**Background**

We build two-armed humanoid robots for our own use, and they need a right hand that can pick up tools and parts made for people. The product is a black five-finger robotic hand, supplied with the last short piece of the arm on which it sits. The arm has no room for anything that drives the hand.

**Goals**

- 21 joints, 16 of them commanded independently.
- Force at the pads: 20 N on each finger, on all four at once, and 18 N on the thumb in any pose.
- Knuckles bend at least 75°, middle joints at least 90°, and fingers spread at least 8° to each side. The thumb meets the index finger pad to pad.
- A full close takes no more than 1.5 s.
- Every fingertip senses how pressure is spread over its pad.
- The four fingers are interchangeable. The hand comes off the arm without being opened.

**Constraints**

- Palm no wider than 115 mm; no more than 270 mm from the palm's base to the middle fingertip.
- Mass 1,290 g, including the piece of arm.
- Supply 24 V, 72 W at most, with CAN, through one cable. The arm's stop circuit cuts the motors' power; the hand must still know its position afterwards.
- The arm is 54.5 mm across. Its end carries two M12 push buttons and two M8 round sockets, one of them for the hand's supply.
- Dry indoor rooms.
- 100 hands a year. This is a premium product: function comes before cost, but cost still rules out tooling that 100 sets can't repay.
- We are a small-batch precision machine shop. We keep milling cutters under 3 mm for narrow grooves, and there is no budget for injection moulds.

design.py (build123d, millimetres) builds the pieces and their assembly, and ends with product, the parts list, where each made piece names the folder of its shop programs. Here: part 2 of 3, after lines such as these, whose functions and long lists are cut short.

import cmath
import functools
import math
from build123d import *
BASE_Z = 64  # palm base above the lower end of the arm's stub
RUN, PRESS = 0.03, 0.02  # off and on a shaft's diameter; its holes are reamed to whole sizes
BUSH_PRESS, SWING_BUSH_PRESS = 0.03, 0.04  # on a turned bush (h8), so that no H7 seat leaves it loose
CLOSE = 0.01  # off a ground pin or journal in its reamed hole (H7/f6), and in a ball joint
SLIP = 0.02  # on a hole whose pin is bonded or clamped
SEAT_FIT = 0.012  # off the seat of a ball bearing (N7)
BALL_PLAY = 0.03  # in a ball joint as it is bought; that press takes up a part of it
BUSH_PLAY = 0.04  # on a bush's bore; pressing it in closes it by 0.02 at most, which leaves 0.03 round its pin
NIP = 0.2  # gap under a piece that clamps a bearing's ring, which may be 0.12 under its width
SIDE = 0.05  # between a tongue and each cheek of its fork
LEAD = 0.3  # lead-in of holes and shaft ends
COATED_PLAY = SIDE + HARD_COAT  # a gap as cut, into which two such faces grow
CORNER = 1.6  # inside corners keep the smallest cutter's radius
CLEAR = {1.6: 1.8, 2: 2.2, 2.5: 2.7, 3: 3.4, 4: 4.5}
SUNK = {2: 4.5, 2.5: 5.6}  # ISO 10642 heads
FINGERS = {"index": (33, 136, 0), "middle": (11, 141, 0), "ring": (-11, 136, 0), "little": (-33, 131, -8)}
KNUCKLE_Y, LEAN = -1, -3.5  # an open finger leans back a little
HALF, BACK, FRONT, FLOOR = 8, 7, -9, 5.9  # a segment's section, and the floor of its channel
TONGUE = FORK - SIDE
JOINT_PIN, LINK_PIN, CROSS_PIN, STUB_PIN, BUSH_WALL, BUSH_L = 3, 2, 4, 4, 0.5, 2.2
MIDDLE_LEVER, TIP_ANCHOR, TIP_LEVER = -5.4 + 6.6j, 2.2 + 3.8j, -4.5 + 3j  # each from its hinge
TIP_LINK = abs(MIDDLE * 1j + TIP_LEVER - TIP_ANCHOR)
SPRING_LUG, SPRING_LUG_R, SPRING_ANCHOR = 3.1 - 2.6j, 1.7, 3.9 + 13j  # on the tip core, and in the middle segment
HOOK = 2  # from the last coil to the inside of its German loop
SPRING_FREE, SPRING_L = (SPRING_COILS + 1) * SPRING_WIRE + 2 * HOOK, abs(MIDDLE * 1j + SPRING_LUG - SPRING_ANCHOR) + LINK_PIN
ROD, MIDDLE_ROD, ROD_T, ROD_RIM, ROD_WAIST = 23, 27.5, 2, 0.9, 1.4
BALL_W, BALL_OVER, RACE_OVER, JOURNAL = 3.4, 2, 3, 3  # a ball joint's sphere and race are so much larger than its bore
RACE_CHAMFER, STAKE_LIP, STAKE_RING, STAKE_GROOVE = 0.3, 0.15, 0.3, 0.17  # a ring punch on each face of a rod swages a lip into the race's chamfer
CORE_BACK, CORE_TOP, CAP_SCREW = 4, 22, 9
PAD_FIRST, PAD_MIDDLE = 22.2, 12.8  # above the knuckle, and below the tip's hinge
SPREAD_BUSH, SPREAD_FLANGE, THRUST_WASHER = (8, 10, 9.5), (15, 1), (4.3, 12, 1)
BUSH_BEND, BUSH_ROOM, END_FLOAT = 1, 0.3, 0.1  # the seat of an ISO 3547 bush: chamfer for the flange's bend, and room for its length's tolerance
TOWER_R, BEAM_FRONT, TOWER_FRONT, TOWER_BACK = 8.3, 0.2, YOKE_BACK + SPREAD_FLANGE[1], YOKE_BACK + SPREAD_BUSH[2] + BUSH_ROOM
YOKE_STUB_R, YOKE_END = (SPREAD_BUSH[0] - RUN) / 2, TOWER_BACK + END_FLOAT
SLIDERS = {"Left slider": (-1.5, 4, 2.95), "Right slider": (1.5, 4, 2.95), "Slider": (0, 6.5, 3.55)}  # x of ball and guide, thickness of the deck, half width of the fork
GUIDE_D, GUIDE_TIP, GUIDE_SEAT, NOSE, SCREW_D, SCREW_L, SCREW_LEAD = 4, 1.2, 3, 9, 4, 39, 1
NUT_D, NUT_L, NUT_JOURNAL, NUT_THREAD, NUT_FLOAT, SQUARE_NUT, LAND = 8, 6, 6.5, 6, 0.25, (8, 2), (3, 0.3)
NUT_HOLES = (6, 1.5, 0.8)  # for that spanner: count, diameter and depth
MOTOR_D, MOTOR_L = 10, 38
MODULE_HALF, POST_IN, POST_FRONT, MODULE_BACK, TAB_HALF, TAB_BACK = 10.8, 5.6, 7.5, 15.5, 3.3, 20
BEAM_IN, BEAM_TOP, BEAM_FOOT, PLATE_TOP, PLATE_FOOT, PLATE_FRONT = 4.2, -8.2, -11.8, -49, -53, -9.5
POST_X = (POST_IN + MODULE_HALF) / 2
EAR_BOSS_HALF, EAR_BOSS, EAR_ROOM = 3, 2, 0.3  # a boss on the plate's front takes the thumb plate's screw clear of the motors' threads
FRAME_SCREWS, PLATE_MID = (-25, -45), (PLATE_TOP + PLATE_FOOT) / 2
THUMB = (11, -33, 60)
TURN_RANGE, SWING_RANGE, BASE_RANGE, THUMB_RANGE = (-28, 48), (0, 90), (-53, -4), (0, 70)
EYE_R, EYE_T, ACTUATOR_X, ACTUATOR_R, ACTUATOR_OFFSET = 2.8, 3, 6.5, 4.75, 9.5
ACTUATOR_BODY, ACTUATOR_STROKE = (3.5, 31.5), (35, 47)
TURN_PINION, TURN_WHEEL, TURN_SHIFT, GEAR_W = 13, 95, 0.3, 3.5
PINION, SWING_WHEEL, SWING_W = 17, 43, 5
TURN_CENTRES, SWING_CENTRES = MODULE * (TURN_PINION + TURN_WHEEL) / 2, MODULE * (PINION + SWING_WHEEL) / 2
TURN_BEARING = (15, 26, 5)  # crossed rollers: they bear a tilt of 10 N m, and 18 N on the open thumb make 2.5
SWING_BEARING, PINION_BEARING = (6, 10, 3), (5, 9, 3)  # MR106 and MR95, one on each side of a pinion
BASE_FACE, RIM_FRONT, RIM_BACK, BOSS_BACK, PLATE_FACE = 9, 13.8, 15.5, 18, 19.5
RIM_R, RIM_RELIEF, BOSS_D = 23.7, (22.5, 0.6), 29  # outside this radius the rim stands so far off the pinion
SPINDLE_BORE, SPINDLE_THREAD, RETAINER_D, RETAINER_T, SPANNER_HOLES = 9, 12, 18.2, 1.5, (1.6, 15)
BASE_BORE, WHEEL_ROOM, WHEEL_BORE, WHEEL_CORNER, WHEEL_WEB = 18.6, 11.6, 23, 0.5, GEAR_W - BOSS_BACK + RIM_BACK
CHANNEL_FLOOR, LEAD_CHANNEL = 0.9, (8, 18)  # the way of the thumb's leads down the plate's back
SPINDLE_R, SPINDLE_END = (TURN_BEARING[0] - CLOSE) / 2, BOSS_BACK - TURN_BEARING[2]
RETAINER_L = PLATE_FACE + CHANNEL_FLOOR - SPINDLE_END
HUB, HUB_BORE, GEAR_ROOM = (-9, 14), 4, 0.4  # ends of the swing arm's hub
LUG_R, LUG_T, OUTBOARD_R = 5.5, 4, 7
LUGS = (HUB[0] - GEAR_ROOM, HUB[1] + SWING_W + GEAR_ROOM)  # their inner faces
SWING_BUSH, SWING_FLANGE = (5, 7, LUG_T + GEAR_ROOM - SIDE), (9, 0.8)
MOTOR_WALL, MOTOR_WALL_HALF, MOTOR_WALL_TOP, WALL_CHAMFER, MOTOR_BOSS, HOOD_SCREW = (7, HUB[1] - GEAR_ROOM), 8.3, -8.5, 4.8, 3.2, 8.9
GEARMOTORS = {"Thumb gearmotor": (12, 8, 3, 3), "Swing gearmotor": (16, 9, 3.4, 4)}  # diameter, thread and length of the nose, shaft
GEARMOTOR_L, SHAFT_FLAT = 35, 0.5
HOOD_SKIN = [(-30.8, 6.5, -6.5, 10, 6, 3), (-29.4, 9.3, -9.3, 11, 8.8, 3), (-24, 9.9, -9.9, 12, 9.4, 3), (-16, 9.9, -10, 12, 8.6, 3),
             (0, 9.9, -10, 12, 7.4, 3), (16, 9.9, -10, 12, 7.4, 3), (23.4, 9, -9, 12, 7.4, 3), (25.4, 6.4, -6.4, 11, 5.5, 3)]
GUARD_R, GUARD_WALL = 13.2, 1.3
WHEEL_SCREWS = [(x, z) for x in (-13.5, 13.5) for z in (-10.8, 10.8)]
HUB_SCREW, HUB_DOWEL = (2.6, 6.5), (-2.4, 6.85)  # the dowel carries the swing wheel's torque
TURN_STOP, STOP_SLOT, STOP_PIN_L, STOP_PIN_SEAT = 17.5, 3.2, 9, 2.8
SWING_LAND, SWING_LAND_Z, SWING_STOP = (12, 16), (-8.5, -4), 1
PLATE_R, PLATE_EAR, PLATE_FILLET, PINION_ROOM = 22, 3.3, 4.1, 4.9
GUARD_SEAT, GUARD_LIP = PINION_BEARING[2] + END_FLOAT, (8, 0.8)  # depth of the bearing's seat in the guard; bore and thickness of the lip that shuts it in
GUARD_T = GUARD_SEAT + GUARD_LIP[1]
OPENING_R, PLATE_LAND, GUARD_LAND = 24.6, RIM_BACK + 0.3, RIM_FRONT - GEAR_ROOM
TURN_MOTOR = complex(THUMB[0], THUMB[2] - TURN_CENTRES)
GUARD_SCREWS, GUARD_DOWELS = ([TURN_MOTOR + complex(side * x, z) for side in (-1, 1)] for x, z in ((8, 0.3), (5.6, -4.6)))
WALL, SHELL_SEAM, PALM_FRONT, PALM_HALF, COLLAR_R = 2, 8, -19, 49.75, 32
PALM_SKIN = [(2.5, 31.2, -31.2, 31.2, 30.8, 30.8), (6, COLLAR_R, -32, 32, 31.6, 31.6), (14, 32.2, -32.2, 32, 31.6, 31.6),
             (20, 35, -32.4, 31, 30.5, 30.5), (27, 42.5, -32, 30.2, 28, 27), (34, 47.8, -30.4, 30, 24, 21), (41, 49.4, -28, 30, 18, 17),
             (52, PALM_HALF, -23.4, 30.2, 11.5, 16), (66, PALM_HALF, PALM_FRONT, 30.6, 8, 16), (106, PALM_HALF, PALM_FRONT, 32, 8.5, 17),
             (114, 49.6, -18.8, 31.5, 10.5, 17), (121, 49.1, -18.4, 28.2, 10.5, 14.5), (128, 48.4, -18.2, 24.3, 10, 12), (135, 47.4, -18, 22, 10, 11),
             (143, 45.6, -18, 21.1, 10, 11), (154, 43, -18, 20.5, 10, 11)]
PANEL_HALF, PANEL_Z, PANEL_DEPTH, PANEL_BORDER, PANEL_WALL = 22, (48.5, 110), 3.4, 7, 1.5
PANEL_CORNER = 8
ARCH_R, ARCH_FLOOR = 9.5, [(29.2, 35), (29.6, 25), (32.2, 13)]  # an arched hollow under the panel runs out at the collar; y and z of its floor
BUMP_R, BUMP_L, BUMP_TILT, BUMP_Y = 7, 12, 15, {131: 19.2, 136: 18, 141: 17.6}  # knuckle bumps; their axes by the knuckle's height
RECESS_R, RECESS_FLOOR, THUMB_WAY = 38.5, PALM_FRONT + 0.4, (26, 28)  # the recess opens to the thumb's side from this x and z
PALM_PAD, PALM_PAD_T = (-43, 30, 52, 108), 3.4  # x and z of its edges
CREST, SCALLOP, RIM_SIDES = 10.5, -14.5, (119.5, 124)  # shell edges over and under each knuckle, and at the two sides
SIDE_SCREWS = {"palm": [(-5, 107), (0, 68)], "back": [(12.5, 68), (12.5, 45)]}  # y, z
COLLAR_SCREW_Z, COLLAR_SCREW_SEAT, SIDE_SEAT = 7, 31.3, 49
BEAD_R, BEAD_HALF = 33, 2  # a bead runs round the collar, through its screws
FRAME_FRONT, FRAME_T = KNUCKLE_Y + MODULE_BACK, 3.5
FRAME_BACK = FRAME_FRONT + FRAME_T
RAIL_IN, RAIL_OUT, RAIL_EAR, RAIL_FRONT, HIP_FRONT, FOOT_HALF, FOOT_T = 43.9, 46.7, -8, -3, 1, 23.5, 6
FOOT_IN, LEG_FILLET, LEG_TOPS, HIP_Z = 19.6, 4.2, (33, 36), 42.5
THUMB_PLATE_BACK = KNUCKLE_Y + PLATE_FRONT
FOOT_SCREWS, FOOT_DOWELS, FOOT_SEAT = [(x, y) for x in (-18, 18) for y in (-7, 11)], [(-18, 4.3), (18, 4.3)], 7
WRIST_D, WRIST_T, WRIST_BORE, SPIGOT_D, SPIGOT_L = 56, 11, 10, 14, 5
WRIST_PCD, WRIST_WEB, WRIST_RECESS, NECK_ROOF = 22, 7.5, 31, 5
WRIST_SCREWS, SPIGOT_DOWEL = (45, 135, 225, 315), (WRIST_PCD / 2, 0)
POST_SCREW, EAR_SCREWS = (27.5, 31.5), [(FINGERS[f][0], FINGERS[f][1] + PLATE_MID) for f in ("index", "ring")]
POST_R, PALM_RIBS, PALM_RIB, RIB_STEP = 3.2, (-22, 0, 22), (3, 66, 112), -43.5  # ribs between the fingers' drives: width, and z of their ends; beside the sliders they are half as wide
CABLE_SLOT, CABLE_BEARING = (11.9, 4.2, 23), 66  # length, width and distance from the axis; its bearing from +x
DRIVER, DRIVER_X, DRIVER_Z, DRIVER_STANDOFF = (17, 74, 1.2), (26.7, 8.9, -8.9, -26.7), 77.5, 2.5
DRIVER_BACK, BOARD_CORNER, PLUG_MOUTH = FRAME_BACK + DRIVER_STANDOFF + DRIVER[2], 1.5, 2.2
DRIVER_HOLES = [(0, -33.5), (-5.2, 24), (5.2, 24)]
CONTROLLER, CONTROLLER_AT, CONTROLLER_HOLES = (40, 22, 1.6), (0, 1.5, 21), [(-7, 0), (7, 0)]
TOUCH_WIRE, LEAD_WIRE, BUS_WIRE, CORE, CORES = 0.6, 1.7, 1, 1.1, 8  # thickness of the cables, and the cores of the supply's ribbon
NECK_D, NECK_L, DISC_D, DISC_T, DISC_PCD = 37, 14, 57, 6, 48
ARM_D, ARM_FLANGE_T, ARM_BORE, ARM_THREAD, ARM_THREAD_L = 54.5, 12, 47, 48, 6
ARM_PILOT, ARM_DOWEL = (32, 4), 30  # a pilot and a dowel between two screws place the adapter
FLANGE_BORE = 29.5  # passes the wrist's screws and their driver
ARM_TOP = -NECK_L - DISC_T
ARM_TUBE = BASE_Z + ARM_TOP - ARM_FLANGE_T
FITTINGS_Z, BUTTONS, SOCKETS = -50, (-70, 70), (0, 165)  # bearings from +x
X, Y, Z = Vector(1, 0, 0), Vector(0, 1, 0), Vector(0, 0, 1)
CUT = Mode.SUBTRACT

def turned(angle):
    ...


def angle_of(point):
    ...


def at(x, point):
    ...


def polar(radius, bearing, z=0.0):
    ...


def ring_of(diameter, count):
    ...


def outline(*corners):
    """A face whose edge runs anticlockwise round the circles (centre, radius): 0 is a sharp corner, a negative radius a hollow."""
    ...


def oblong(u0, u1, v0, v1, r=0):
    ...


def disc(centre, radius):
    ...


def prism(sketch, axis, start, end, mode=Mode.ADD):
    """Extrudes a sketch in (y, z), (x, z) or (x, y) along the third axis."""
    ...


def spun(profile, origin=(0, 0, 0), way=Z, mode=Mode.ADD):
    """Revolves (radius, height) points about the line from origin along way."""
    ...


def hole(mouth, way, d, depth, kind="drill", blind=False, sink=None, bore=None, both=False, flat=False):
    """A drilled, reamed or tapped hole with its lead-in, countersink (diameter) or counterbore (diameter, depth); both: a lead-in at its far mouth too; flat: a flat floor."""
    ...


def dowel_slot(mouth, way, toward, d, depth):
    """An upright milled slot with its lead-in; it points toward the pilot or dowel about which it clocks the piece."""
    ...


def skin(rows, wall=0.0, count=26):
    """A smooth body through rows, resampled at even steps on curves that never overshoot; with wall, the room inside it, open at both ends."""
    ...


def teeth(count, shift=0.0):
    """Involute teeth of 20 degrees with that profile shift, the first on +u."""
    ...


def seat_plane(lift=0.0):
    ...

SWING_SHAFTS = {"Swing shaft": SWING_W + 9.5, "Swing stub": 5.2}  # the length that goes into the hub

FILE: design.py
def swing_shaft_profile(name):
    """Pressed into the hub up to its shoulder at z = 0; the two leave the axis free between them for the leads."""
    tight, free, low, top = (HUB_BORE + PRESS) / 2, (SWING_BUSH[0] - CLOSE) / 2, -SWING_SHAFTS[name], SIDE + SWING_BUSH[2] + SWING_FLANGE[1]
    return [(0, low), (tight - LEAD, low), (tight, low + LEAD), (tight, 0), (free - LEAD / 2, 0), (free, LEAD / 2), (free, top - LEAD), (free - LEAD, top), (0, top)]


def make_swing_shaft(name):
    with BuildPart() as p:
        spun(swing_shaft_profile(name))
    return p.part


def swing_bush_profile():
    """The flange lies on the lug's outside, at z = 0; the far end takes the hub's thrust."""
    r, flange, length = (SWING_BUSH[1] + SWING_BUSH_PRESS) / 2, SWING_FLANGE[0] / 2, SWING_BUSH[2]
    return [(0, -SWING_FLANGE[1]), (flange, -SWING_FLANGE[1]), (flange, 0), (r, 0), (r, length - LEAD), (r - LEAD, length), (0, length)]


def make_swing_bush():
    with BuildPart() as p:
        spun(swing_bush_profile())
        hole((0, 0, SWING_BUSH[2]), -Z, SWING_BUSH[0] + BUSH_PLAY, SWING_BUSH[2] + SWING_FLANGE[1], "ream", sink=SWING_BUSH[0] + 0.2)
    return p.part


def motor_wall(more=0.0):
    """In (x, y), from the swing motor's axis."""
    half = MOTOR_WALL_HALF + more
    return outline((complex(6 - half, MOTOR_WALL_TOP + 6), 6), complex(half - WALL_CHAMFER, MOTOR_WALL_TOP), complex(half, MOTOR_WALL_TOP + WALL_CHAMFER),
                   complex(half, RIM_FRONT), complex(-half, RIM_FRONT))


def swing_land():
    """In (x, y): the ends of the face on which the swing arm stops."""
    return [complex(x, TONGUE) * turned(SWING_STOP) for x in SWING_LAND]


def make_thumb_base():
    face, land = RIM_BACK - NIP, swing_land()
    wall, top, boss, nose = -SWING_CENTRES, LUGS[1] + LUG_T, BOSS_BACK - NIP, GEARMOTORS["Swing gearmotor"][1]
    seat, pilot, relief = (TURN_BEARING[1] + CLOSE) / 2, (BOSS_D - RUN) / 2, SPINDLE_END - RETAINER_T - GEAR_ROOM
    with BuildPart() as p:
        spun([(0, RIM_FRONT), (RIM_R, RIM_FRONT), (RIM_R, RIM_BACK - RIM_RELIEF[1]), (RIM_RELIEF[0], RIM_BACK - RIM_RELIEF[1]), (RIM_RELIEF[0], face),
              (pilot, face), (pilot, boss - WHEEL_CORNER), (pilot - WHEEL_CORNER, boss), (0, boss)], way=Y)
        prism(outline((-8j, 8), (12 - 9.6j, 4.2), (12 + 9.6j, 4.2), complex(LUG_R, top), complex(wall - OUTBOARD_R, top),
                      *(complex(wall - MOTOR_WALL_HALF, z) for z in MOTOR_WALL[::-1]), (-12 - 9.6j, 4.2)), Y, BASE_FACE, RIM_FRONT)
        prism(oblong(-12, 20, MOTOR_WALL[1], LUGS[1], 2.6), Y, 0, WHEEL_ROOM, CUT)  # room for the swing wheel
        prism(outline((0, LUG_R), complex(LUG_R, RIM_FRONT), complex(-LUG_R, RIM_FRONT)), Z, LUGS[0] - LUG_T, LUGS[0])
        prism(outline((wall, OUTBOARD_R), (0, LUG_R), complex(LUG_R, RIM_FRONT), complex(wall - OUTBOARD_R, RIM_FRONT)), Z, LUGS[1], top)
        prism(motor_wall().moved(Pos(wall, 0)), Z, *MOTOR_WALL)
        prism(outline(*land, *(complex(end.real, BASE_FACE) for end in land[::-1])), Z, *SWING_LAND_Z)
        # The turn wheel stands NIP off the rim and the boss, and so clamps the bearing's outer ring on this shoulder
        spun([(0, BASE_FACE), (BASE_BORE / 2, BASE_FACE), (BASE_BORE / 2, relief), (WHEEL_BORE / 2, relief), (WHEEL_BORE / 2, SPINDLE_END), (seat, SPINDLE_END),
              (seat, boss - LEAD), (seat + LEAD, boss), (0, boss)], way=Y, mode=CUT)
        for x, z in WHEEL_SCREWS:
            hole((x, face, z), -Y, 2, 4.9, "tap", blind=True)
        hole((-TURN_STOP, face, 0), -Y, LINK_PIN, STOP_PIN_SEAT, "ream", blind=True, sink=LINK_PIN + LEAD)
        hole((0, 0, top), -Z, SWING_BUSH[1], top - LUGS[0] + LUG_T, "ream", both=True)
        prism(disc(wall, (SWING_BEARING[1] - SEAT_FIT) / 2), Z, MOTOR_WALL[1] - SWING_BEARING[2], top, CUT)  # both seats are bored in line
        spun([(0, top - 2 * LEAD), (SWING_BEARING[1] / 2 - LEAD, top - 2 * LEAD), (SWING_BEARING[1] / 2 + LEAD, top), (0, top)], (wall, 0, 0), mode=CUT)
        hole((wall, 0, MOTOR_WALL[1] - SWING_BEARING[2]), -Z, nose, MOTOR_WALL[1] - MOTOR_WALL[0] - SWING_BEARING[2], "tap")
        hole((wall, MOTOR_WALL_TOP, HOOD_SCREW), Y, 2, -MOTOR_WALL_TOP - nose / 2 + 0.4, "tap")
    return p.part


def make_base_hood():
    """Covers the swing motor, and with its dome the swing wheel; the origin is on the motor's axis."""
    r, low, top = GUARD_R, HUB[1] - 0.3, LUGS[1] + LUG_T + SWING_FLANGE[1] + 0.3
    motor = GEARMOTORS["Swing gearmotor"][0] / 2 + 0.4
    dome = [(0, low), (r, low), (r, top - 2), (r - 0.9, top + 0.2), (r - 3, top + GUARD_WALL), (0, top + GUARD_WALL)]
    with BuildPart() as p:
        add(skin(HOOD_SKIN, count=18))
        spun(dome, (SWING_CENTRES, 0, 0))
        prism(outline(*(complex(SWING_CENTRES + side * u, z) for side in (1, -1) for u, z in dome[1:-1][::side])), Y, 0, BASE_FACE)
        for inside, height in ((r - GUARD_WALL, top - 2.2), (r - 3.4, top)):
            prism(outline((SWING_CENTRES, inside), complex(SWING_CENTRES + inside, 15), complex(SWING_CENTRES - inside, 15)), Z, low - 0.2, height, CUT)
        prism(motor_wall(0.2), Z, -10, MOTOR_WALL[1] + 0.3, CUT)
        prism(outline((0, motor), complex(motor, 15), complex(-motor, 15)), Z, MOTOR_WALL[0] - GEARMOTOR_L - 0.8, MOTOR_WALL[1], CUT)
        prism(outline((0, OUTBOARD_R + 0.3), (SWING_CENTRES, LUG_R + 0.3), complex(SWING_CENTRES, 15), complex(-OUTBOARD_R - 0.3, 15)), Z, MOTOR_WALL[1], LUGS[1] + LUG_T + 0.3, CUT)
        prism(oblong(-12, 30, BASE_FACE - 0.2, 15), Z, -35, 30, CUT)
        prism(oblong(5.4, 12, -7.2, 15), Z, -15, low, CUT)
        hole((0, MOTOR_WALL_TOP - 3, HOOD_SCREW), Y, 2.4, 3.2)
    return p.part


def make_turn_wheel():
    with BuildPart() as p:
        prism(teeth(TURN_WHEEL, -TURN_SHIFT), Z, 0, GEAR_W)
        spun([(0, 0), (WHEEL_BORE / 2, 0), (WHEEL_BORE / 2, WHEEL_WEB), (BOSS_D / 2 - WHEEL_CORNER, WHEEL_WEB), (BOSS_D / 2, WHEEL_WEB + WHEEL_CORNER),
              (BOSS_D / 2, GEAR_W - LEAD), (BOSS_D / 2 + LEAD, GEAR_W), (0, GEAR_W)], mode=CUT)
        for x, y in WHEEL_SCREWS:
            hole((x, y, 0), Z, CLEAR[2], GEAR_W, sink=SUNK[2])
        hole((-TURN_STOP, 0, GEAR_W), -Z, LINK_PIN + PRESS + SLIP, GEAR_W, "ream")  # slips over the base's stop pin
        for bearing in (quarter + aside for quarter in (-90, 0, 90) for aside in (-14, 14)):
            hole(polar(TURN_STOP + 1, bearing), Z, 5, GEAR_W)  # lightening
    return p.part


def make_swing_wheel():
    with BuildPart() as p:
        prism(teeth(SWING_WHEEL), Z, 0, SWING_W)
        hole((0, 0, SWING_W), -Z, HUB_BORE + PRESS + SLIP, SWING_W, "ream", sink=HUB_BORE + LEAD)
        hole((*HUB_DOWEL, SWING_W), -Z, 2.5 + SLIP, SWING_W, "ream")
        hole((*HUB_SCREW, SWING_W), -Z, CLEAR[2], SWING_W, sink=SUNK[2])
    return p.part


# Each pinion runs between two bearings of its own, and its gearmotor gives torque only. Heights are from the motor's face.
TURN_FACE = THUMB_PLATE_BACK + MOTOR_BOSS - THUMB[1]
PINIONS = {"Pinion": dict(motor="Swing gearmotor", shaft="Swing gearmotor shaft", count=PINION, shift=0, collar=7, bearing="Swing bearing", size=SWING_BEARING,
                          teeth=(HUB[1] - MOTOR_WALL[0], HUB[1] + SWING_W - MOTOR_WALL[0]), seats=(MOTOR_WALL[1] - SWING_BEARING[2] - MOTOR_WALL[0], LUGS[1] - MOTOR_WALL[0])),
           "Turn pinion": dict(motor="Thumb gearmotor", shaft="Gearmotor shaft", count=TURN_PINION, shift=TURN_SHIFT, collar=5.5, bearing="Pinion bearing", size=PINION_BEARING,
                               teeth=(TURN_FACE - RIM_BACK - GEAR_W, TURN_FACE - RIM_BACK), seats=(MOTOR_BOSS, TURN_FACE - GUARD_LAND))}


def pinion_bore(name):
    """Bonded on the gearmotor's shaft: retaining compound fills the gap all round and at the flat, and cures with the pinion in its bearings."""
    r = GEARMOTORS[PINIONS[name]["motor"]][3] / 2 + RUN
    flat = r - SHAFT_FLAT
    half = math.sqrt(r * r - flat * flat)
    return Face(Wire([Edge.make_three_point_arc((flat, half), (-r, 0), (flat, -half)), Edge.make_line((flat, -half), (flat, half))]))


def pinion_profile(name):
    """Journals and collars, without the teeth."""
    pinion = PINIONS[name]
    (bore, _, width), (low, high), collar = pinion["size"], pinion["seats"], pinion["collar"] / 2
    r, start, end = (bore - CLOSE) / 2, low + 0.1, high + width
    return [(0, start), (r - LEAD, start), (r, start + LEAD), (r, low + width), (collar, low + width), (collar, high - SIDE), (r, high - SIDE), (r, end - LEAD), (r - LEAD, end), (0, end)]


def make_pinion(name):
    pinion, profile = PINIONS[name], pinion_profile(name)
    with BuildPart() as p:
        spun(profile)
        prism(teeth(pinion["count"], pinion["shift"]), Z, *pinion["teeth"])
        prism(pinion_bore(name), Z, profile[0][1], profile[-1][1], CUT)
    return p.part


def retainer_profile():
    """A hollow screw that clamps the turn bearing's inner ring; the thumb's leads run through it."""
    bore, r, flange = SPINDLE_BORE / 2, SPINDLE_THREAD / 2, RETAINER_D / 2
    return [(bore + 0.8, -RETAINER_T), (flange, -RETAINER_T), (flange, 0), (r - 0.5, 0), (r - 0.5, 1), (r, 1), (r, RETAINER_L - 0.5), (r - 0.5, RETAINER_L),
            (bore + 0.6, RETAINER_L), (bore, RETAINER_L - 0.6), (bore, 0.8 - RETAINER_T)]


def make_retainer():
    with BuildPart() as p:
        spun(retainer_profile())
        for x, y in ring_of(SPANNER_HOLES[1], 2):
            hole((x, y, -RETAINER_T), Z, SPANNER_HOLES[0], RETAINER_T)
    return p.part


def thumb_plate_outline(more=0.0):
    """A disc with an arm to each upper screw, and a lobe for the motor and the lower screw; in (x, z)."""
    centre, (low, right, left) = complex(THUMB[0], THUMB[2]), ((complex(*s), PLATE_EAR + more) for s in (POST_SCREW, *EAR_SCREWS))
    fillet_at = lambda bearing: (centre + (PLATE_R + PLATE_FILLET + 0.1) * turned(bearing), more - PLATE_FILLET)
    rim = lambda start, end: [fillet_at(start), (centre, PLATE_R + more), fillet_at(end)]
    return outline(*((point, r + more) for point, r in guard_corners()[:3]), low, *rim(-40, 28), right, *rim(69, 111), left, *rim(152, 234))


def guard_corners():
    return [(GUARD_SCREWS[0], 2.9), *((point, 2.6) for point in GUARD_DOWELS), (GUARD_SCREWS[1], 2.9), (TURN_MOTOR, PINION_BEARING[1] / 2 + 1.4)]


def stop_slot():
    centre, r, ends = complex(THUMB[0], THUMB[2]), STOP_SLOT / 2, [-turned(angle) for angle in TURN_RANGE]
    middle = -turned(sum(TURN_RANGE) / 2)
    spots = [ends[0] * (TURN_STOP + r), middle * (TURN_STOP + r), ends[1] * (TURN_STOP + r), ends[1] * complex(TURN_STOP, r),
             ends[1] * (TURN_STOP - r), middle * (TURN_STOP - r), ends[0] * (TURN_STOP - r), ends[0] * complex(TURN_STOP, -r)]
    spots = [((centre + s).real, (centre + s).imag) for s in spots + spots[:1]]
    return Face(Wire([Edge.make_three_point_arc(*spots[k:k + 3]) for k in range(0, 8, 2)]))


def make_thumb_plate():
    centre, back, seat = complex(THUMB[0], THUMB[2]), THUMB_PLATE_BACK, (PINION_BEARING[1] - SEAT_FIT) / 2
    land, face, raised, shoulder = (THUMB[1] + y for y in (PLATE_LAND, PLATE_FACE, GUARD_LAND, BOSS_BACK))
    r, end, (width, length) = SPINDLE_R, THUMB[1] + SPINDLE_END + 0.1, LEAD_CHANNEL
    with BuildPart() as p:
        prism(thumb_plate_outline(), Y, land, back)
        prism(outline(*guard_corners()), Y, raised, land)
        for room in (disc(centre, OPENING_R), disc(TURN_MOTOR, PINION_ROOM)):
            prism(room, Y, raised, face, CUT)
        prism(disc(TURN_MOTOR, 7), Y, back, back + MOTOR_BOSS)
        prism(stop_slot(), Y, face, back, CUT)
        prism(oblong(-60, 60, FINGERS["index"][1] + PLATE_FOOT - EAR_ROOM, 100), Y, back - EAR_BOSS, back, CUT)  # the ears sit on the carriers' bosses
        prism(oblong(THUMB[0] - width / 2, THUMB[0] + width / 2, THUMB[2] - length, THUMB[2], 2.1), Y, face + CHANNEL_FLOOR, back, CUT)
        spun([(0, -face), (r + 1.4, -face), (r + 1.4, -shoulder), (r, -shoulder), (r, -end - LEAD), (r - LEAD, -end), (0, -end)], (THUMB[0], 0, THUMB[2]), -Y)
        spun([(0, face), (seat + LEAD, face), (seat, face + LEAD), (seat, back), (0, back)], (TURN_MOTOR.real, 0, TURN_MOTOR.imag), Y, CUT)
        hole((THUMB[0], end, THUMB[2]), Y, SPINDLE_THREAD, back - end, "tap")
        hole((TURN_MOTOR.real, back + MOTOR_BOSS, TURN_MOTOR.imag), -Y, GEARMOTORS["Thumb gearmotor"][1], MOTOR_BOSS, "tap")
        hole((POST_SCREW[0], land, POST_SCREW[1]), Y, CLEAR[3], back - land)
        for x, z in EAR_SCREWS:
            hole((x, land, z), Y, CLEAR[2], back - EAR_BOSS - land, sink=SUNK[2])
        for points, depth, kind in ((GUARD_SCREWS, 5.5, "tap"), (GUARD_DOWELS, 3.5, "ream")):
            for point in points:
                hole((point.real, raised, point.imag), Y, 2, depth, kind, blind=True)
    return p.part


def make_pinion_guard():
    """Covers the turn pinion, and holds its outer bearing between a lip and the pinion's collar."""
    axis, seat = (TURN_MOTOR.real, TURN_MOTOR.imag, 0), (PINION_BEARING[1] - SEAT_FIT) / 2
    with BuildPart() as p:
        prism(outline(*guard_corners()), Z, 0, GUARD_T)
        hole(axis, Z, GUARD_LIP[0], GUARD_T)
        spun([(0, 0), (seat + LEAD, 0), (seat, LEAD), (seat, GUARD_SEAT), (0, GUARD_SEAT)], axis, mode=CUT)
        for screwed in GUARD_SCREWS:
            hole((screwed.real, screwed.imag, GUARD_T), -Z, CLEAR[2], GUARD_T, sink=SUNK[2])
        pinned, clocked = GUARD_DOWELS
        hole((pinned.real, pinned.imag, 0), Z, 2 + SLIP, GUARD_T, "ream", both=True)
        dowel_slot((clocked.real, clocked.imag, 0), Z, pinned, 2 + SLIP, GUARD_T)
    return p.part


# ---------------------------------------------------------------- palm

def driver_screws():
    """x, z of the two screws of each driver board: below, and the upper one that lies over a tine of the frame."""
    return [(x + u, DRIVER_Z + v) for x in DRIVER_X for u, v in (DRIVER_HOLES[0], DRIVER_HOLES[1 if x > 0 else 2])]


def make_frame():
    foot, knuckles = WRIST_T + FOOT_T, sorted(f[:2] for f in FINGERS.values())
    tops = [(x, z + FRAME_SCREWS[0] + 4.3) for x, z in reversed(knuckles)]
    steps = [complex((a[0] + b[0]) / 2 + shift * (z < max(a[1], b[1])), z) for a, b in zip(tops, tops[1:]) for shift, z in ((3, a[1]), (-3, b[1]))]
    crown = [complex(RAIL_OUT, tops[0][1]), *steps, complex(-RAIL_OUT, tops[-1][1])]
    hollow, hip, post = complex(FOOT_HALF + 4.3, foot - 1.5), complex(RAIL_OUT - 6, HIP_Z), complex(*POST_SCREW)
    r = LEG_FILLET
    ankle, groin = complex(FOOT_IN - r, foot + r), complex(RAIL_IN - r, 45)
    with BuildPart() as p:
        prism(outline(complex(-FOOT_HALF, WRIST_T), complex(FOOT_HALF, WRIST_T), (hollow, -4.3), (hip, 6), *crown,
                      (-hip.conjugate(), 6), (-hollow.conjugate(), -4.3)), Y, THUMB_PLATE_BACK, FRAME_BACK)
        inside = outline((-ankle.conjugate(), r), (ankle, r), (post - 6.2 - 4.2j, r), (post, -POST_R), (post + 4.9 + 5.7j, r), (groin, r),
                         complex(RAIL_IN, 130), complex(-RAIL_IN, 130), (-groin.conjugate(), r))
        prism(inside, Y, -20, FRAME_FRONT, CUT)
        for top, front in ((130, RAIL_EAR), (SIDE_SCREWS["palm"][0][1] - 4, RAIL_FRONT), (50, HIP_FRONT)):
            for side, leg in zip((-1, 1), LEG_TOPS):
                prism(oblong(-20, front, leg, top), X, 0, side * 60, CUT)
        for x, z in knuckles:
            prism(oblong(x - TAB_HALF - SIDE, x + TAB_HALF + SIDE, z + PLATE_FOOT - CORNER, 135, CORNER), Y, 0, 20, CUT)
            for side in (-1, 1):
                for rise in FRAME_SCREWS:
                    hole((x + side * POST_X, FRAME_BACK, z + rise), -Y, CLEAR[2.5], FRAME_T, sink=SUNK[2.5])
        for side in (-1, 1):
            prism(oblong(*sorted((side * 3, side * 39)), 48, 71, 4), Y, 0, 20, CUT)
        prism(outline((-14 + 25j, 4), (14 + 25j, 4), (22.5 + 36.5j, 3.5), (-22.5 + 36.5j, 3.5)), Y, 0, 20, CUT)
        for x, z in driver_screws():
            prism(disc(complex(x, z), 2.2), Y, FRAME_BACK, FRAME_BACK + DRIVER_STANDOFF)
            hole((x, FRAME_BACK + DRIVER_STANDOFF, z), -Y, 2, FRAME_T + DRIVER_STANDOFF, "tap")
        for x, y in FOOT_SCREWS:
            hole((x, y, WRIST_T), Z, 3, FOOT_T + 3.4, "tap")
        pinned, clocked = FOOT_DOWELS
        hole((*pinned, WRIST_T), Z, 3 + SLIP, 4, "ream", blind=True)
        dowel_slot((*clocked, WRIST_T), Z, complex(*pinned), 3 + SLIP, 4)
        for u, v in CONTROLLER_HOLES:
            hole((CONTROLLER_AT[0] + u, CONTROLLER_AT[1] + v, WRIST_T), Z, 2, FOOT_T, "tap")
        hole((post.real, THUMB_PLATE_BACK, post.imag), Y, 3, 6.2, "tap", blind=True)
        for side in (-1, 1):
            for y, z in SIDE_SCREWS["palm"] + SIDE_SCREWS["back"]:
                hole((side * RAIL_OUT, y, z), -side * X, 2, RAIL_OUT - RAIL_IN + 0.3, "tap")
    return p.part


@functools.cache
def palm_skin(wall=0.0):
    return skin(PALM_SKIN, wall, 36)


def shell_screws(which, bearings):
    """Seats for the screws into the frame's rails and, round the collar, into the wrist plate."""
    for side in (-1, 1):
        for y, z in SIDE_SCREWS[which]:
            prism(disc(complex(y, z), 3.2), X, side * RAIL_OUT, side * (PALM_HALF - 1.2))
            hole((side * (PALM_HALF + 1), y, z), -side * X, 2.4, PALM_HALF + 1 - RAIL_OUT, bore=(4.6, PALM_HALF + 1 - SIDE_SEAT))
    for bearing in bearings:
        way = X.rotate(Axis.Z, bearing)
        hole(way * (BEAD_R + 1) + Z * COLLAR_SCREW_Z, -way, CLEAR[3], BEAD_R + 2 - WRIST_D / 2, bore=(6.4, BEAD_R + 1 - COLLAR_SCREW_SEAT))


def collar():
    """The thick ring that sits on the wrist plate, with its bead."""
    spun([(WRIST_D / 2, 3), (30.7, 3), (BEAD_R, COLLAR_SCREW_Z - BEAD_HALF), (BEAD_R, COLLAR_SCREW_Z + BEAD_HALF), (30.7, WRIST_T + 2), (WRIST_D / 2, WRIST_T)])

def panel_scoop(grow=0.0):
    """The sunken panel: its floor falls away from the crease under the knuckles, inside a hollow border."""
    low, high = PANEL_Z
    fall = Plane((0, 30.2 - PANEL_DEPTH - grow, low), x_dir=X, z_dir=Vector(0, -(high - low), 2 + PANEL_DEPTH))
    ring = lambda more, lift: oblong(-PANEL_HALF - more, PANEL_HALF + more, -more, high - low + 12 + more, PANEL_CORNER + more).moved(fall.offset(-lift).location)
    return loft([ring(grow / 2 + wide * PANEL_BORDER, deep * PANEL_DEPTH) for wide, deep in ((0, 0), (1, 1), (1.6, 2))], mode=Mode.PRIVATE)


def arch_scoop():
    (_, top), _, (_, low) = ARCH_FLOOR
    with BuildPart() as p:
        prism(Face(Wire([Edge.make_three_point_arc(*ARCH_FLOOR), *Wire.make_polygon([ARCH_FLOOR[2], (40, low), (40, top), ARCH_FLOOR[0]], close=False).edges()])), X, -2 * ARCH_R, 2 * ARCH_R)
        prism(oblong(-ARCH_R, ARCH_R, 0, top, ARCH_R - 1), Y, 20, 45, Mode.INTERSECT)
    return p.part


def knuckle_bump(x, z, less=0.0):
    with BuildSketch() as half:
        Ellipse(BUMP_L - less, BUMP_R - less)
        split(bisect_by=Plane.XZ, keep=Keep.TOP)
    place = Plane((x, BUMP_Y[z], z - 1), x_dir=Z.rotate(Axis.X, BUMP_TILT), z_dir=X).location
    return revolve(half.sketch, Axis.X, mode=Mode.PRIVATE).moved(place)


def make_back_shell():
    knuckles = sorted(f[:2] for f in FINGERS.values())
    wave = [(complex(knuckles[0][0] - 30, 124), 0)]
    for (x, z), after in zip(knuckles, knuckles[1:] + [None]):
        wave.append((complex(x, z + CREST - 7), -7))
        if after:
            wave.append((complex((x + after[0]) / 2 + 0.4 * (z - after[1]), min(z, after[1]) + CREST + 4), 6))
    with BuildPart() as p:
        add(palm_skin())
        for x, z in knuckles:
            add(knuckle_bump(x, z))
        add(palm_skin(WALL) - panel_scoop(PANEL_WALL), mode=CUT)
        for x, z in knuckles:
            add(knuckle_bump(x, z, 1.8), mode=CUT)
            for r, back in ((TOWER_R, TOWER_BACK), (THRUST_WASHER[1] / 2, YOKE_END + THRUST_WASHER[2])):
                prism(disc(complex(x, z), r + 0.4), Y, 0, KNUCKLE_Y + back + 0.3, CUT)
        add(panel_scoop(), mode=CUT)
        add(arch_scoop(), mode=CUT)
        collar()
        prism(oblong(-FOOT_HALF - 0.3, FOOT_HALF + 0.3, 0, FRAME_BACK + 0.3), Z, WRIST_T - 0.3, WRIST_T + 2, CUT)  # room for the corners of the frame's foot
        shell_screws("back", [90])
        prism(outline(*wave, complex(knuckles[-1][0] + 30, 130), 70 + 170j, -70 + 170j), Y, -30, 40, CUT)
        for side, rim in zip((-1, 1), RIM_SIDES):
            prism(outline(-40 - 5j, complex(SHELL_SEAM + 0.1, -5), complex(SHELL_SEAM + 0.1, rim), (complex(-12, rim + 24), 28.5), -40 + 170j), X, 0, side * 60, CUT)
    return p.part


def palm_pad_outline(more=0.0):
    x0, x1, z0, z1 = PALM_PAD
    centre = complex(THUMB[0], THUMB[2])
    return outline((complex(x0 + 5, z0 + 5), 5 + more), (centre, -RECESS_R - 1.5 + more), (complex(x1 - 3.5, z1 - 3.5), 3.5 + more), (complex(x0 + 5, z1 - 5), 5 + more))


def make_palm_shell():
    knuckles, centre = sorted(f[:2] for f in FINGERS.values()), complex(THUMB[0], THUMB[2])
    rim = [complex(-60, RIM_SIDES[0]), complex(-45.5, RIM_SIDES[0])]
    for (x, z), after in zip(knuckles, knuckles[1:] + [None]):
        rim.append((complex(x, z + SCALLOP + 12), 12))
        if after:
            rim.append((complex((x + after[0]) / 2 + 0.3 * (after[1] - z), max(z, after[1]) + SCALLOP - 1), -2.5))
    with BuildPart() as room:
        add(palm_skin(WALL))
        prism(disc(centre, RECESS_R + WALL), Y, -40, RECESS_FLOOR + 1.6, CUT)
        prism(oblong(THUMB_WAY[0] - WALL, 60, THUMB_WAY[1] - WALL, 70), Y, -40, RECESS_FLOOR + 1.6, CUT)
        prism(oblong(-60, 0, PALM_PAD[2] - WALL, 66), Y, -40, PALM_FRONT + 1.6, CUT)
        for x, (_, left), (_, right) in zip(PALM_RIBS, knuckles, knuckles[1:]):  # they pass a grip's force to the finger carriers
            for half, top in ((PALM_RIB[0] / 2, min(left, right) + RIB_STEP), (PALM_RIB[0] / 4, PALM_RIB[2])):
                prism(oblong(x - half, x + half, PALM_RIB[1], top), Y, -40, THUMB_PLATE_BACK - 0.3, CUT)
    with BuildPart() as p:
        add(palm_skin())
        add(room.part, mode=CUT)
        collar()
        shell_screws("palm", [0, 180, 270])
        prism(oblong(-WRIST_D / 2, WRIST_D / 2, 0, 10), Z, 0, WRIST_T + 2, CUT)  # the collar slides on past the plate's widest point
        prism(oblong(-60, 60, -5, 170), Y, SHELL_SEAM - 0.1, 40, CUT)
        prism(outline(*rim, complex(43, RIM_SIDES[1]), complex(60, RIM_SIDES[1]), 60 + 170j, -60 + 170j), Y, -40, 10, CUT)
        spun([(0, -RECESS_FLOOR), (RECESS_R - 1.5, -RECESS_FLOOR), (RECESS_R, 1.5 - RECESS_FLOOR), (RECESS_R + 1, 40), (0, 40)], (THUMB[0], 0, THUMB[2]), -Y, CUT)
        prism(oblong(THUMB_WAY[0], 60, THUMB_WAY[1], 70), Y, -40, RECESS_FLOOR, CUT)
        for opening in (disc(centre, OPENING_R), thumb_plate_outline(0.4)):
            prism(opening, Y, -40, -10, CUT)
        prism(palm_pad_outline(0.3), Y, -40, PALM_FRONT + 0.3, CUT)
    return p.part


def make_palm_pad():
    with BuildPart() as p:
        prism(palm_pad_outline(), Z, 0, PALM_PAD_T)
        fillet(p.edges().group_by(Axis.Z)[-1], 1.8)
    return p.part


def make_board(size, holes):
    with BuildPart() as p:
        prism(oblong(-size[0] / 2, size[0] / 2, -size[1] / 2, size[1] / 2, BOARD_CORNER), Z, 0, size[2])
        for x, y in holes:
            prism(disc(complex(x, y), CLEAR[2] / 2), Z, 0, size[2], CUT)
    return p.part


def make_driver_board():
    return make_board(DRIVER, DRIVER_HOLES)


def make_controller_board():
    return make_board(CONTROLLER, CONTROLLER_HOLES)


# ---------------------------------------------------------------- wrist and the arm's end

def cable_slot(more=0.0):
    length, width, middle = CABLE_SLOT[0] / 2 + more, CABLE_SLOT[1] / 2 + more, CABLE_SLOT[2]
    return oblong(-length, length, middle - width, middle + width, width - 0.05).moved(Rot(0, 0, CABLE_BEARING - 90))


def wrist_profile():
    r, spigot = WRIST_D / 2 - SIDE, SPIGOT_D / 2
    return [(spigot + LEAD, 0), (r - 1.5, 0), (r, 1.5), (r, WRIST_T - 0.5), (r - 0.5, WRIST_T),
            (WRIST_RECESS / 2, WRIST_T), (WRIST_RECESS / 2, WRIST_WEB), (spigot, WRIST_WEB), (spigot, LEAD)]


def make_wrist_plate():
    r = WRIST_D / 2 - SIDE
    with BuildPart() as p:
        spun(wrist_profile())
        prism(cable_slot(), Z, 0, WRIST_T, CUT)
        for x, y in FOOT_SCREWS:
            hole((x, y, 0), Z, CLEAR[3], WRIST_T, bore=(6, FOOT_SEAT))
        for x, y in FOOT_DOWELS:
            hole((x, y, WRIST_T), -Z, 3, 4.5, "ream", blind=True)
        for bearing in WRIST_SCREWS:
            hole(polar(WRIST_PCD / 2, bearing), Z, 4, WRIST_WEB, "tap")
        hole((*SPIGOT_DOWEL, 0), Z, 3, 4.5, "ream", blind=True)
        for x, y in ring_of(2 * r, 4):
            hole((x, y, COLLAR_SCREW_Z), -Vector(x, y) / r, 3, 6, "tap", blind=True)
        for bearing in (118, 226, 252, 288, 314):
            hole(polar(21.5, bearing, WRIST_T), -Z, 8, 8, blind=True)  # lightening
    return p.part


def adapter_profile():
    spigot, neck, r, bore, pilot = SPIGOT_D / 2 - RUN / 2, NECK_D / 2, DISC_D / 2, WRIST_BORE / 2, ARM_PILOT[0] / 2
    return [(bore, SPIGOT_L), (spigot - 0.5, SPIGOT_L), (spigot, SPIGOT_L - 0.5), (spigot, 0), (neck - 0.5, 0), (neck, -0.5), (neck, 1.5 - NECK_L), (neck + 1.5, -NECK_L),
            (r - 0.8, -NECK_L), (r, -NECK_L - 0.8), (r, ARM_TOP + 0.5), (r - 0.5, ARM_TOP), (pilot + 0.5, ARM_TOP), (pilot, ARM_TOP + 0.5), (pilot, -NECK_ROOF), (bore, -NECK_ROOF)]


def make_adapter():
    with BuildPart() as p:
        spun(adapter_profile())
        for x, y in ring_of(DISC_PCD, 6):
            hole((x, y, -NECK_L), -Z, CLEAR[4], DISC_T)
        for bearing in WRIST_SCREWS:
            hole(polar(WRIST_PCD / 2, bearing), -Z, CLEAR[4], NECK_ROOF)
        dowel_slot((*SPIGOT_DOWEL, 0), -Z, 0, 3 + SLIP, 4)
        dowel_slot(polar(DISC_PCD / 2, ARM_DOWEL, ARM_TOP), Z, 0, 4 + SLIP, 3.5)
    return p.part


def arm_flange_profile():
    r, thread, pilot, low = ARM_D / 2, ARM_THREAD / 2, (ARM_PILOT[0] - RUN) / 2, -ARM_FLANGE_T
    return [(FLANGE_BORE / 2, ARM_PILOT[1]), (pilot - 0.5, ARM_PILOT[1]), (pilot, ARM_PILOT[1] - 0.5), (pilot, 0), (r - 0.3, 0), (r, -0.3),
            (r, low + 0.4), (r - 0.4, low), (thread - 0.8, low), (thread - 0.8, low - 2), (thread, low - 2),
            (thread, low - ARM_THREAD_L + 0.8), (thread - 0.8, low - ARM_THREAD_L), (20, low - ARM_THREAD_L), (20, -3), (FLANGE_BORE / 2, -3)]


def make_arm_flange():
    with BuildPart() as p:
        spun(arm_flange_profile())
        for x, y in ring_of(DISC_PCD, 6):
            hole((x, y, 0), -Z, 4, 7, "tap", blind=True)
        hole(polar(DISC_PCD / 2, ARM_DOWEL), -Z, 4, 7, "ream", blind=True)
    return p.part


def arm_tube_profile():
    r, end = ARM_D / 2, ARM_TUBE - ARM_THREAD_L - 1
    return [(ARM_BORE / 2, 0), (r - 0.4, 0), (r, 0.4), (r, ARM_TUBE - 0.4), (r - 0.4, ARM_TUBE), (ARM_THREAD / 2, ARM_TUBE), (ARM_THREAD / 2, end), (ARM_BORE / 2, end)]


def make_arm_tube():
    with BuildPart() as p:
        spun(arm_tube_profile())
        for bearings, d in ((BUTTONS, 12), (SOCKETS, 8)):
            for bearing in bearings:
                hole(polar(ARM_D / 2, bearing, BASE_Z + FITTINGS_Z), -polar(1, bearing), d, 5, "tap")
    return p.part


# ---------------------------------------------------------------- bought pieces

def revolved(profile, way=Z):
    with BuildPart() as p:
        spun(profile, way=way)
    return p.part


def make_screw(standard, d, length):
    head, high = {"ISO4762": {1.6: (3, 1.6), 2: (3.8, 2), 3: (5.5, 3), 4: (7, 4)}, "ISO7380": {2: (3.5, 1.3), 3: (5.7, 1.65), 4: (7.6, 2.2)},
                  "ISO7045": {2: (4, 1.6)}, "ISO10642": {2: (4.48, 0), 2.5: (5.6, 0)}}[standard][d]
    r, h = d / 2, head / 2
    top = {"ISO4762": [(h, 0), (h, 0.9 * high), (0.93 * h, high)], "ISO7380": [(h, 0), (h, 0.15 * high), (0.91 * h, 0.4 * high), (0.4 * h, high)],
           "ISO7045": [(h, 0), (h, 0.45 * high), (0.6 * h, high)], "ISO10642": [(h, 0)]}[standard]
    key = (0.48 if standard == "ISO4762" else 0.34) * d
    with BuildPart() as p:
        spun([(0, -length), (0.76 * r, -length), (r, 0.24 * r - length), (r, r - h if standard == "ISO10642" else 0), *top, (0, high)])
        prism(outline(*(key * turned(60 * k) for k in range(6))), Z, high - 0.45 * d, high, CUT)
    return p.part


def make_ring(bore, outside, width):
    return revolved([(bore / 2, 0), (outside / 2, 0), (outside / 2, width), (bore / 2, width)])


def make_spread_bush():
    """The flange's outer face is at z = 0."""
    (bore, outside, length), (flange, thick) = SPREAD_BUSH, SPREAD_FLANGE
    r = outside / 2 + PRESS
    return revolved([(bore / 2, 0), (flange / 2, 0), (flange / 2, thick), (r + BUSH_BEND / 2, thick), (r, thick + BUSH_BEND / 2), (r, length), (bore / 2, length)])


def make_dowel(d, length):
    r, c = d / 2, d / 10
    return revolved([(0, 0), (r - c, 0), (r, c), (r, length - c), (r - c, length), (0, length)])


def make_bearing_ring(size, outer):
    bore, outside, width = size[0] / 2, size[1] / 2, size[2]
    mid, gap = bore + 0.33 * (outside - bore), 0.02 * outer
    track = [(mid + gap, 0), (mid + gap, width / 3 - gap), (mid + 0.4 + gap, width / 3 - gap),
             (mid + 0.4 + gap, 2 * width / 3 + gap), (mid + gap, 2 * width / 3 + gap), (mid + gap, width)]
    if not outer:
        return revolved([(bore, 0), *track, (bore, width)])
    land = outside - 0.25 * (outside - bore)
    return revolved([(land, 0), (outside, 0), (outside, width), (land, width), (land, width - 0.2), (mid + gap, width - 0.2), *track[4:0:-1], (mid + gap, 0.2), (land, 0.2)])


def make_ball(bore):
    with BuildPart() as p:
        Sphere((bore + BALL_OVER) / 2, rotation=(0, 90, 0))
        prism(disc(0, bore / 2 + 0.3), X, -BALL_W / 2, BALL_W / 2)
        prism(oblong(-3, 3, -3, 3), X, -BALL_W / 2, BALL_W / 2, Mode.INTERSECT)
        prism(disc(0, bore / 2), X, -3, 3, CUT)
    return p.part


def make_ball_race(bore):
    r, half, c = (bore + RACE_OVER) / 2, ROD_T / 2, RACE_CHAMFER
    with BuildPart() as p:
        spun([(0, -half), (r - c, -half), (r, c - half), (r, half - c), (r - c, half), (0, half)], way=X)
        Sphere((bore + BALL_OVER + BALL_PLAY) / 2, rotation=(0, 90, 0), mode=CUT)
    return p.part


def motor_case(d, length, nose, nose_l, shaft):
    """Motor and planetary head behind a threaded nose; the face is at z = 0 and the output is captive in its thrust bearings."""
    r, joint, s = d / 2, -0.42 * length, shaft / 2 + RUN / 2
    return revolved([(0, -length), (r - 0.4, -length), (r, 0.4 - length), (r, joint - 0.2), (r - 0.2, joint), (r, joint + 0.2), (r, 0), (nose / 2, 0), (nose / 2, nose_l),
                     (s, nose_l), (s, -1.97), (s + 1, -1.97), (s + 1, -4.03), (s, -4.03), (s, -7.1), (0, -7.1)])


def motor_output(shaft, length):
    r = shaft / 2
    return [(0, -7), (r, -7), (r, -4), (r + 1, -4), (r + 1, -2), (r, -2), (r, length - LEAD), (r - LEAD, length), (0, length)]


def make_finger_motor():
    with BuildPart() as p:
        add(motor_case(MOTOR_D, MOTOR_L, NOSE, PLATE_TOP - PLATE_FOOT - 0.2, SCREW_D))
        for side in (-1, 1):
            prism(oblong(-MOTOR_D, MOTOR_D, -MOTOR_L, 3 - MOTOR_L), X, side * 4, side * MOTOR_D, CUT)  # flats for an 8 mm spanner
    return p.part


def make_ball_screw():
    return revolved(motor_output(SCREW_D, SCREW_L))


def nut_thread(slider):
    """Heights of a ball nut's shoulder and of its end, above its body."""
    shoulder = SLIDERS[slider][1] + 2 * LAND[1] + COATED_PLAY
    return shoulder, shoulder + SQUARE_NUT[1]


def make_ball_nut(slider):
    """Slimmer than the core of the motor's nose, so that the drive goes in with its nut on."""
    bore, journal, r = (SCREW_D + RUN) / 2, NUT_JOURNAL / 2, NUT_THREAD / 2
    (shoulder, end), (count, d, depth) = nut_thread(slider), NUT_HOLES
    with BuildPart() as p:
        spun([(bore, -NUT_L), (NUT_D / 2, -NUT_L), (NUT_D / 2, 0), (journal, 0), (journal, shoulder), (r, shoulder), (r, end - LEAD), (r - LEAD, end), (bore, end)])
        with Locations((0, 0, d - NUT_L)), PolarLocations(NUT_D / 2, count, 30):
            Cylinder(d / 2, 2 * depth, rotation=(0, 90, 0), mode=CUT)
    return p.part


def make_square_nut():
    half = SQUARE_NUT[0] / 2
    with BuildPart() as p:
        prism(oblong(-half, half, -half, half, 1), Z, 0, SQUARE_NUT[1])
        prism(disc(0, NUT_THREAD / 2), Z, 0, SQUARE_NUT[1], CUT)
    return p.part


def make_gearmotor(name):
    d, nose, nose_l, shaft = GEARMOTORS[name]
    return motor_case(d, GEARMOTOR_L, nose, nose_l, shaft)


def make_gearmotor_shaft(pinion):
    (*_, nose_l, shaft), length = GEARMOTORS[PINIONS[pinion]["motor"]], PINIONS[pinion]["teeth"][1]
    with BuildPart() as p:
        spun(motor_output(shaft, length))
        prism(oblong(shaft / 2 - SHAFT_FLAT, shaft, -shaft, shaft), Z, nose_l + 0.1, length, CUT)
    return p.part


def make_actuator_case():
    """Motor beside screw, with a gear case across their rear ends; the origin is the rear eye."""
    low, high = ACTUATOR_BODY
    with BuildPart() as p:
        prism(outline((0, ACTUATOR_R), (ACTUATOR_OFFSET * 1j, ACTUATOR_R)), Z, low, low + 6)
        prism(disc(0, ACTUATOR_R), Z, low, high)
        prism(disc(ACTUATOR_OFFSET * 1j, ACTUATOR_R - 0.4), Z, low, high - 2)
        prism(oblong(-2, 2, 0, ACTUATOR_OFFSET), Z, low, high - 2)
        prism(outline((0, EYE_R), complex(EYE_R, low), complex(-EYE_R, low)), X, -EYE_T / 2, EYE_T / 2)
        prism(disc(0, JOINT_PIN / 2), X, -2, 2, CUT)
        spun([(0, ACTUATOR_STROKE[0] - 24), (3 + RUN, ACTUATOR_STROKE[0] - 24), (3 + RUN, ACTUATOR_STROKE[1] - 20),
              (1.5 + RUN, ACTUATOR_STROKE[1] - 20), (1.5 + RUN, high), (0, high)], mode=CUT)
    return p.part


def make_actuator_rod():
    with BuildPart() as p:
        spun([(0, -24), (3, -24), (3, -20), (1.5, -20), (1.5, -3.2), (1.4, -2.9), (1.4, -2), (0, -2)])
        prism(disc(0, EYE_R), X, -EYE_T / 2, EYE_T / 2)
        prism(disc(0, JOINT_PIN / 2), X, -2, 2, CUT)
    return p.part


def make_clip():
    with BuildPart() as p:
        prism(disc(0, 3), Z, 0, 0.6)
        prism(disc(0, 1.15), Z, 0, 0.6, CUT)
        prism(outline(-0.97j, 0.9 - 0.97j, 3.2 - 1.9j, 3.2 + 1.9j, 0.9 + 0.97j, 0.97j), Z, 0, 0.6, CUT)
    return p.part


def make_grommet():
    with BuildPart() as p:
        prism(cable_slot(0.15), Z, 0, WRIST_T)  # squeezed by the slot, and onto the cable
        prism(cable_slot(0.7), Z, -0.8, 0)
        prism(cable_slot((CORE - CABLE_SLOT[1]) / 2 - 0.1), Z, -0.8, WRIST_T, CUT)
    return p.part


def make_spacer():
    return make_ring(CLEAR[2], 4, CONTROLLER_AT[2] - WRIST_T - FOOT_T)


def make_button():
    return revolved([(0, -9), (6, -9), (6, 0), (6.4, 0), (6.4, 0.5), (5.9, 0.5), (5.9, -0.5), (4, -0.5), (4, 0.6), (0, 0.6)])


def make_button_light():
    return make_ring(8, 11.8, 1.1)


def make_socket():
    return revolved([(0, -8), (4, -8), (4, 0), (5.2, 0), (5.2, 2), (4, 2), (4, 9), (2.8, 9), (2.8, 3), (0, 3)])


def make_angled_connector():
    with BuildPart() as p:
        spun([(0, -8), (4, -8), (4, 0), (5.2, 0), (5.2, 9), (4.2, 10), (0, 10)])
        spun([(0, 0), (4.2, 0), (4.2, 8), (3.8, 10), (0, 10)], (0, 0, 5.2), X)
    return p.part


# ---------------------------------------------------------------- where each copy stands

HAND = Pos(0, 0, BASE_Z)
CONTROLLER_TOP = HAND * Pos(*CONTROLLER_AT) * Pos(0, 0, CONTROLLER[2])
SHEATH, CABLE_GREY = "black rubber", "#a8a5a4 plastic"
PLACES, BODIES, JOINS, JOINTS, LOOPS, COUPLES, SPRINGS, DRIVES, TOOLS, CABLES = {}, {"palm": []}, [], [], [], [], [], [], [], []
HEADS = {"cap": "ISO4762", "pan": "ISO7045", "button": "ISO7380", "countersunk": "ISO10642"}
FINGER_DRIVES = 2 * [("Knuckle motor", "Knuckle ball screw", "Knuckle ball nut")] + [("Middle motor", "Middle ball screw", "Middle ball nut")]


def screw_size(piece):
    """Standard, diameter and length of the screw of that name."""
    _, size, head = piece.split()
    return HEADS[head], *map(float, size[1:].split("x"))


def xyz(vector):
    return [round(v, 4) + 0.0 for v in vector]


def spot(frame, *point):
    return (frame * Pos(*point)).position


def way(frame, direction):
    return spot(frame, direction) - frame.position


def facing(frame, origin, direction, across=None):
    """The place at origin in that frame whose z runs along direction."""
    return frame * Plane(origin, x_dir=across, z_dir=direction).location


def put(piece, body, place):
    PLACES.setdefault(piece, []).append(place)
    BODIES.setdefault(body, []).append(copy := f"{piece}-{len(PLACES[piece])}")
    return copy


def step(steps, copies, frame=None, direction=Z, travel=30):
    steps.append({"put": [copies] if isinstance(copies, str) else copies, **({"from": xyz(way(frame, direction)), "travel": travel} if frame else {})})


def fit(steps, piece, body, place, direction=Z, travel=30, into=None, join="press"):
    """Places one copy, which comes from that direction of its own, and joins it to another."""
    step(steps, copy := put(piece, body, place), place, direction, travel)
    if into:
        JOINS.append([copy, into, join])
    return copy


def screw(steps, size, body, frame, origin, out):
    return fit(steps, f"Screw {size}", body, facing(frame, origin, out), Z, screw_size(f"Screw {size}")[2] + 2)


def pin(steps, piece, body, frame, point, x, into):
    return fit(steps, piece, body, facing(frame, at(x, point), -math.copysign(1, x) * X), -Z, 20, into)


def bushes(steps, body, frame, half, into, piece="Bush"):
    """Pressed in from both faces, until the flat ram meets the tongue."""
    for side in (-1, 1):
        fit(steps, piece, body, facing(frame, (side * half, 0, 0), -side * X), -Z, 6, into)


def bearing(steps, name, bodies, place, outer_seat=None):
    """Both rings, from their own +z; the inner one slips onto its journal."""
    inner, outer = put(f"{name} inner ring", bodies[0], place), put(f"{name} outer ring", bodies[1], place)
    step(steps, [inner, outer], place, Z, 14)
    if outer_seat:
        JOINS.append([outer, outer_seat, "press"])


def dowel(steps, size, body, frame, foot, out, into):
    return fit(steps, f"Dowel {size}", body, facing(frame, foot, out), Z, 14, into)


def group(order, name, steps):
    order.append({"group": name, "steps": steps})
    return "@" + name


def joint(name, kind, on, moves, frame, origin=(0, 0, 0), axis=X, limits=None, pose=0):
    JOINTS.append({"name": name, "type": kind, "on": on, "moves": moves, "at": xyz(spot(frame, origin)), "axis": xyz(way(frame, axis)),
                   **({"range": [round(v - pose, 2) for v in limits]} if limits else {})})


def loop(a, b, frame, origin, **more):
    LOOPS.append({"between": [a, b], "at": xyz(spot(frame, origin)), "axis": xyz(way(frame, X)), **more})


def meet(a, from_a, b, from_b):
    """Where two links from a and b meet, to the right of the line from a to b."""
    span = abs(b - a)
    along = (span ** 2 + from_a ** 2 - from_b ** 2) / (2 * span)
    return a + (b - a) / span * complex(along, -math.sqrt(from_a ** 2 - along ** 2))


def between(frame, a, b, x=0):
    """The place of a link from a to b."""
    return frame * Pos(at(x, a)) * Rot(angle_of((b - a) / 1j), 0, 0)


def tip_bend(anchor, length, bend):
    lever = meet(length * 1j, abs(TIP_LEVER), anchor / turned(bend), TIP_LINK)
    return angle_of((lever - length * 1j) / TIP_LEVER)


def pinion_angle(count, mate, wheel_angle, toward):
    return toward + 180 + ((toward - wheel_angle) * mate / 360 - 0.5) * 360 / count


def outer_segments(order, digit, piece, frame, length, anchor, bend, limits, newtons):
    """Tip and middle segment with the link that makes the tip follow; gives their steps, the middle segment and the tip's place."""
    middle, tip, link = f"{digit} middle", f"{digit} tip", f"{digit} tip link"
    pose = tip_bend(anchor, length, bend)
    end, steps = frame * Pos(0, 0, length) * Rot(pose, 0, 0), []
    step(steps, core := put("Tip core", tip, end))
    bushes(steps, tip, end, TONGUE, core)
    fit(steps, "Tip link", link, between(frame, anchor / turned(bend), length * 1j + TIP_LEVER * turned(pose)), -Y, 20)
    pin(steps, "Lever pin", tip, end, TIP_LEVER, TONGUE - 0.1, core)
    if digit in FINGERS:
        coil = between(frame, SPRING_ANCHOR, length * 1j + SPRING_LUG) * Pos(0, 0, HOOK - LINK_PIN / 2)
        SPRINGS.append({"copy": fit(steps, "Finger spring", middle, coil, Y, 10), "from": [middle, xyz(coil.position)], "to": [tip, xyz(spot(coil, 0, 0, SPRING_L - 2 * HOOK))]})
        pin(steps, "Lever pin", tip, end, SPRING_LUG, TONGUE - 0.1, core)
    fit(steps, "Tip cap", tip, end, Y, 20)
    screw(steps, "M1.6x5 cap", tip, end, (0, BACK - 1.7, CAP_SCREW), Y)
    out = seat_plane().z_dir
    film = fit(steps, "Touch sensor", tip, end, out, 10, core, "glue")
    pad = fit(steps, "Tip pad", tip, end, out, 10, film, "glue")
    ready, steps = group(order, tip, steps), []
    step(steps, segment := put(piece, middle, frame))
    bushes(steps, middle, frame, TONGUE, segment)
    step(steps, ready, frame, Z.rotate(Axis.X, 1.6 * bend), 45)
    pin(steps, "Joint pin", middle, frame, length * 1j, HALF, segment)
    if digit in FINGERS:
        pin(steps, "Anchor pin", middle, frame, SPRING_ANCHOR, HALF - 0.5, segment)
    fit(steps, "Finger pad", middle, facing(frame, (0, FRONT, length - PAD_MIDDLE), -Y, X), Z, 10, segment, "glue")
    joint(f"{digit} tip bend", "hinge", middle, tip, end, limits=[tip_bend(anchor, length, v) for v in limits], pose=pose)
    loop(link, tip, end, at(0, TIP_LEVER))
    TOOLS.append({"on": pad, "at": xyz(spot(end, 0, -7, 20)), "payload_kg": round(newtons / 9.81, 1)})
    return steps, segment, end
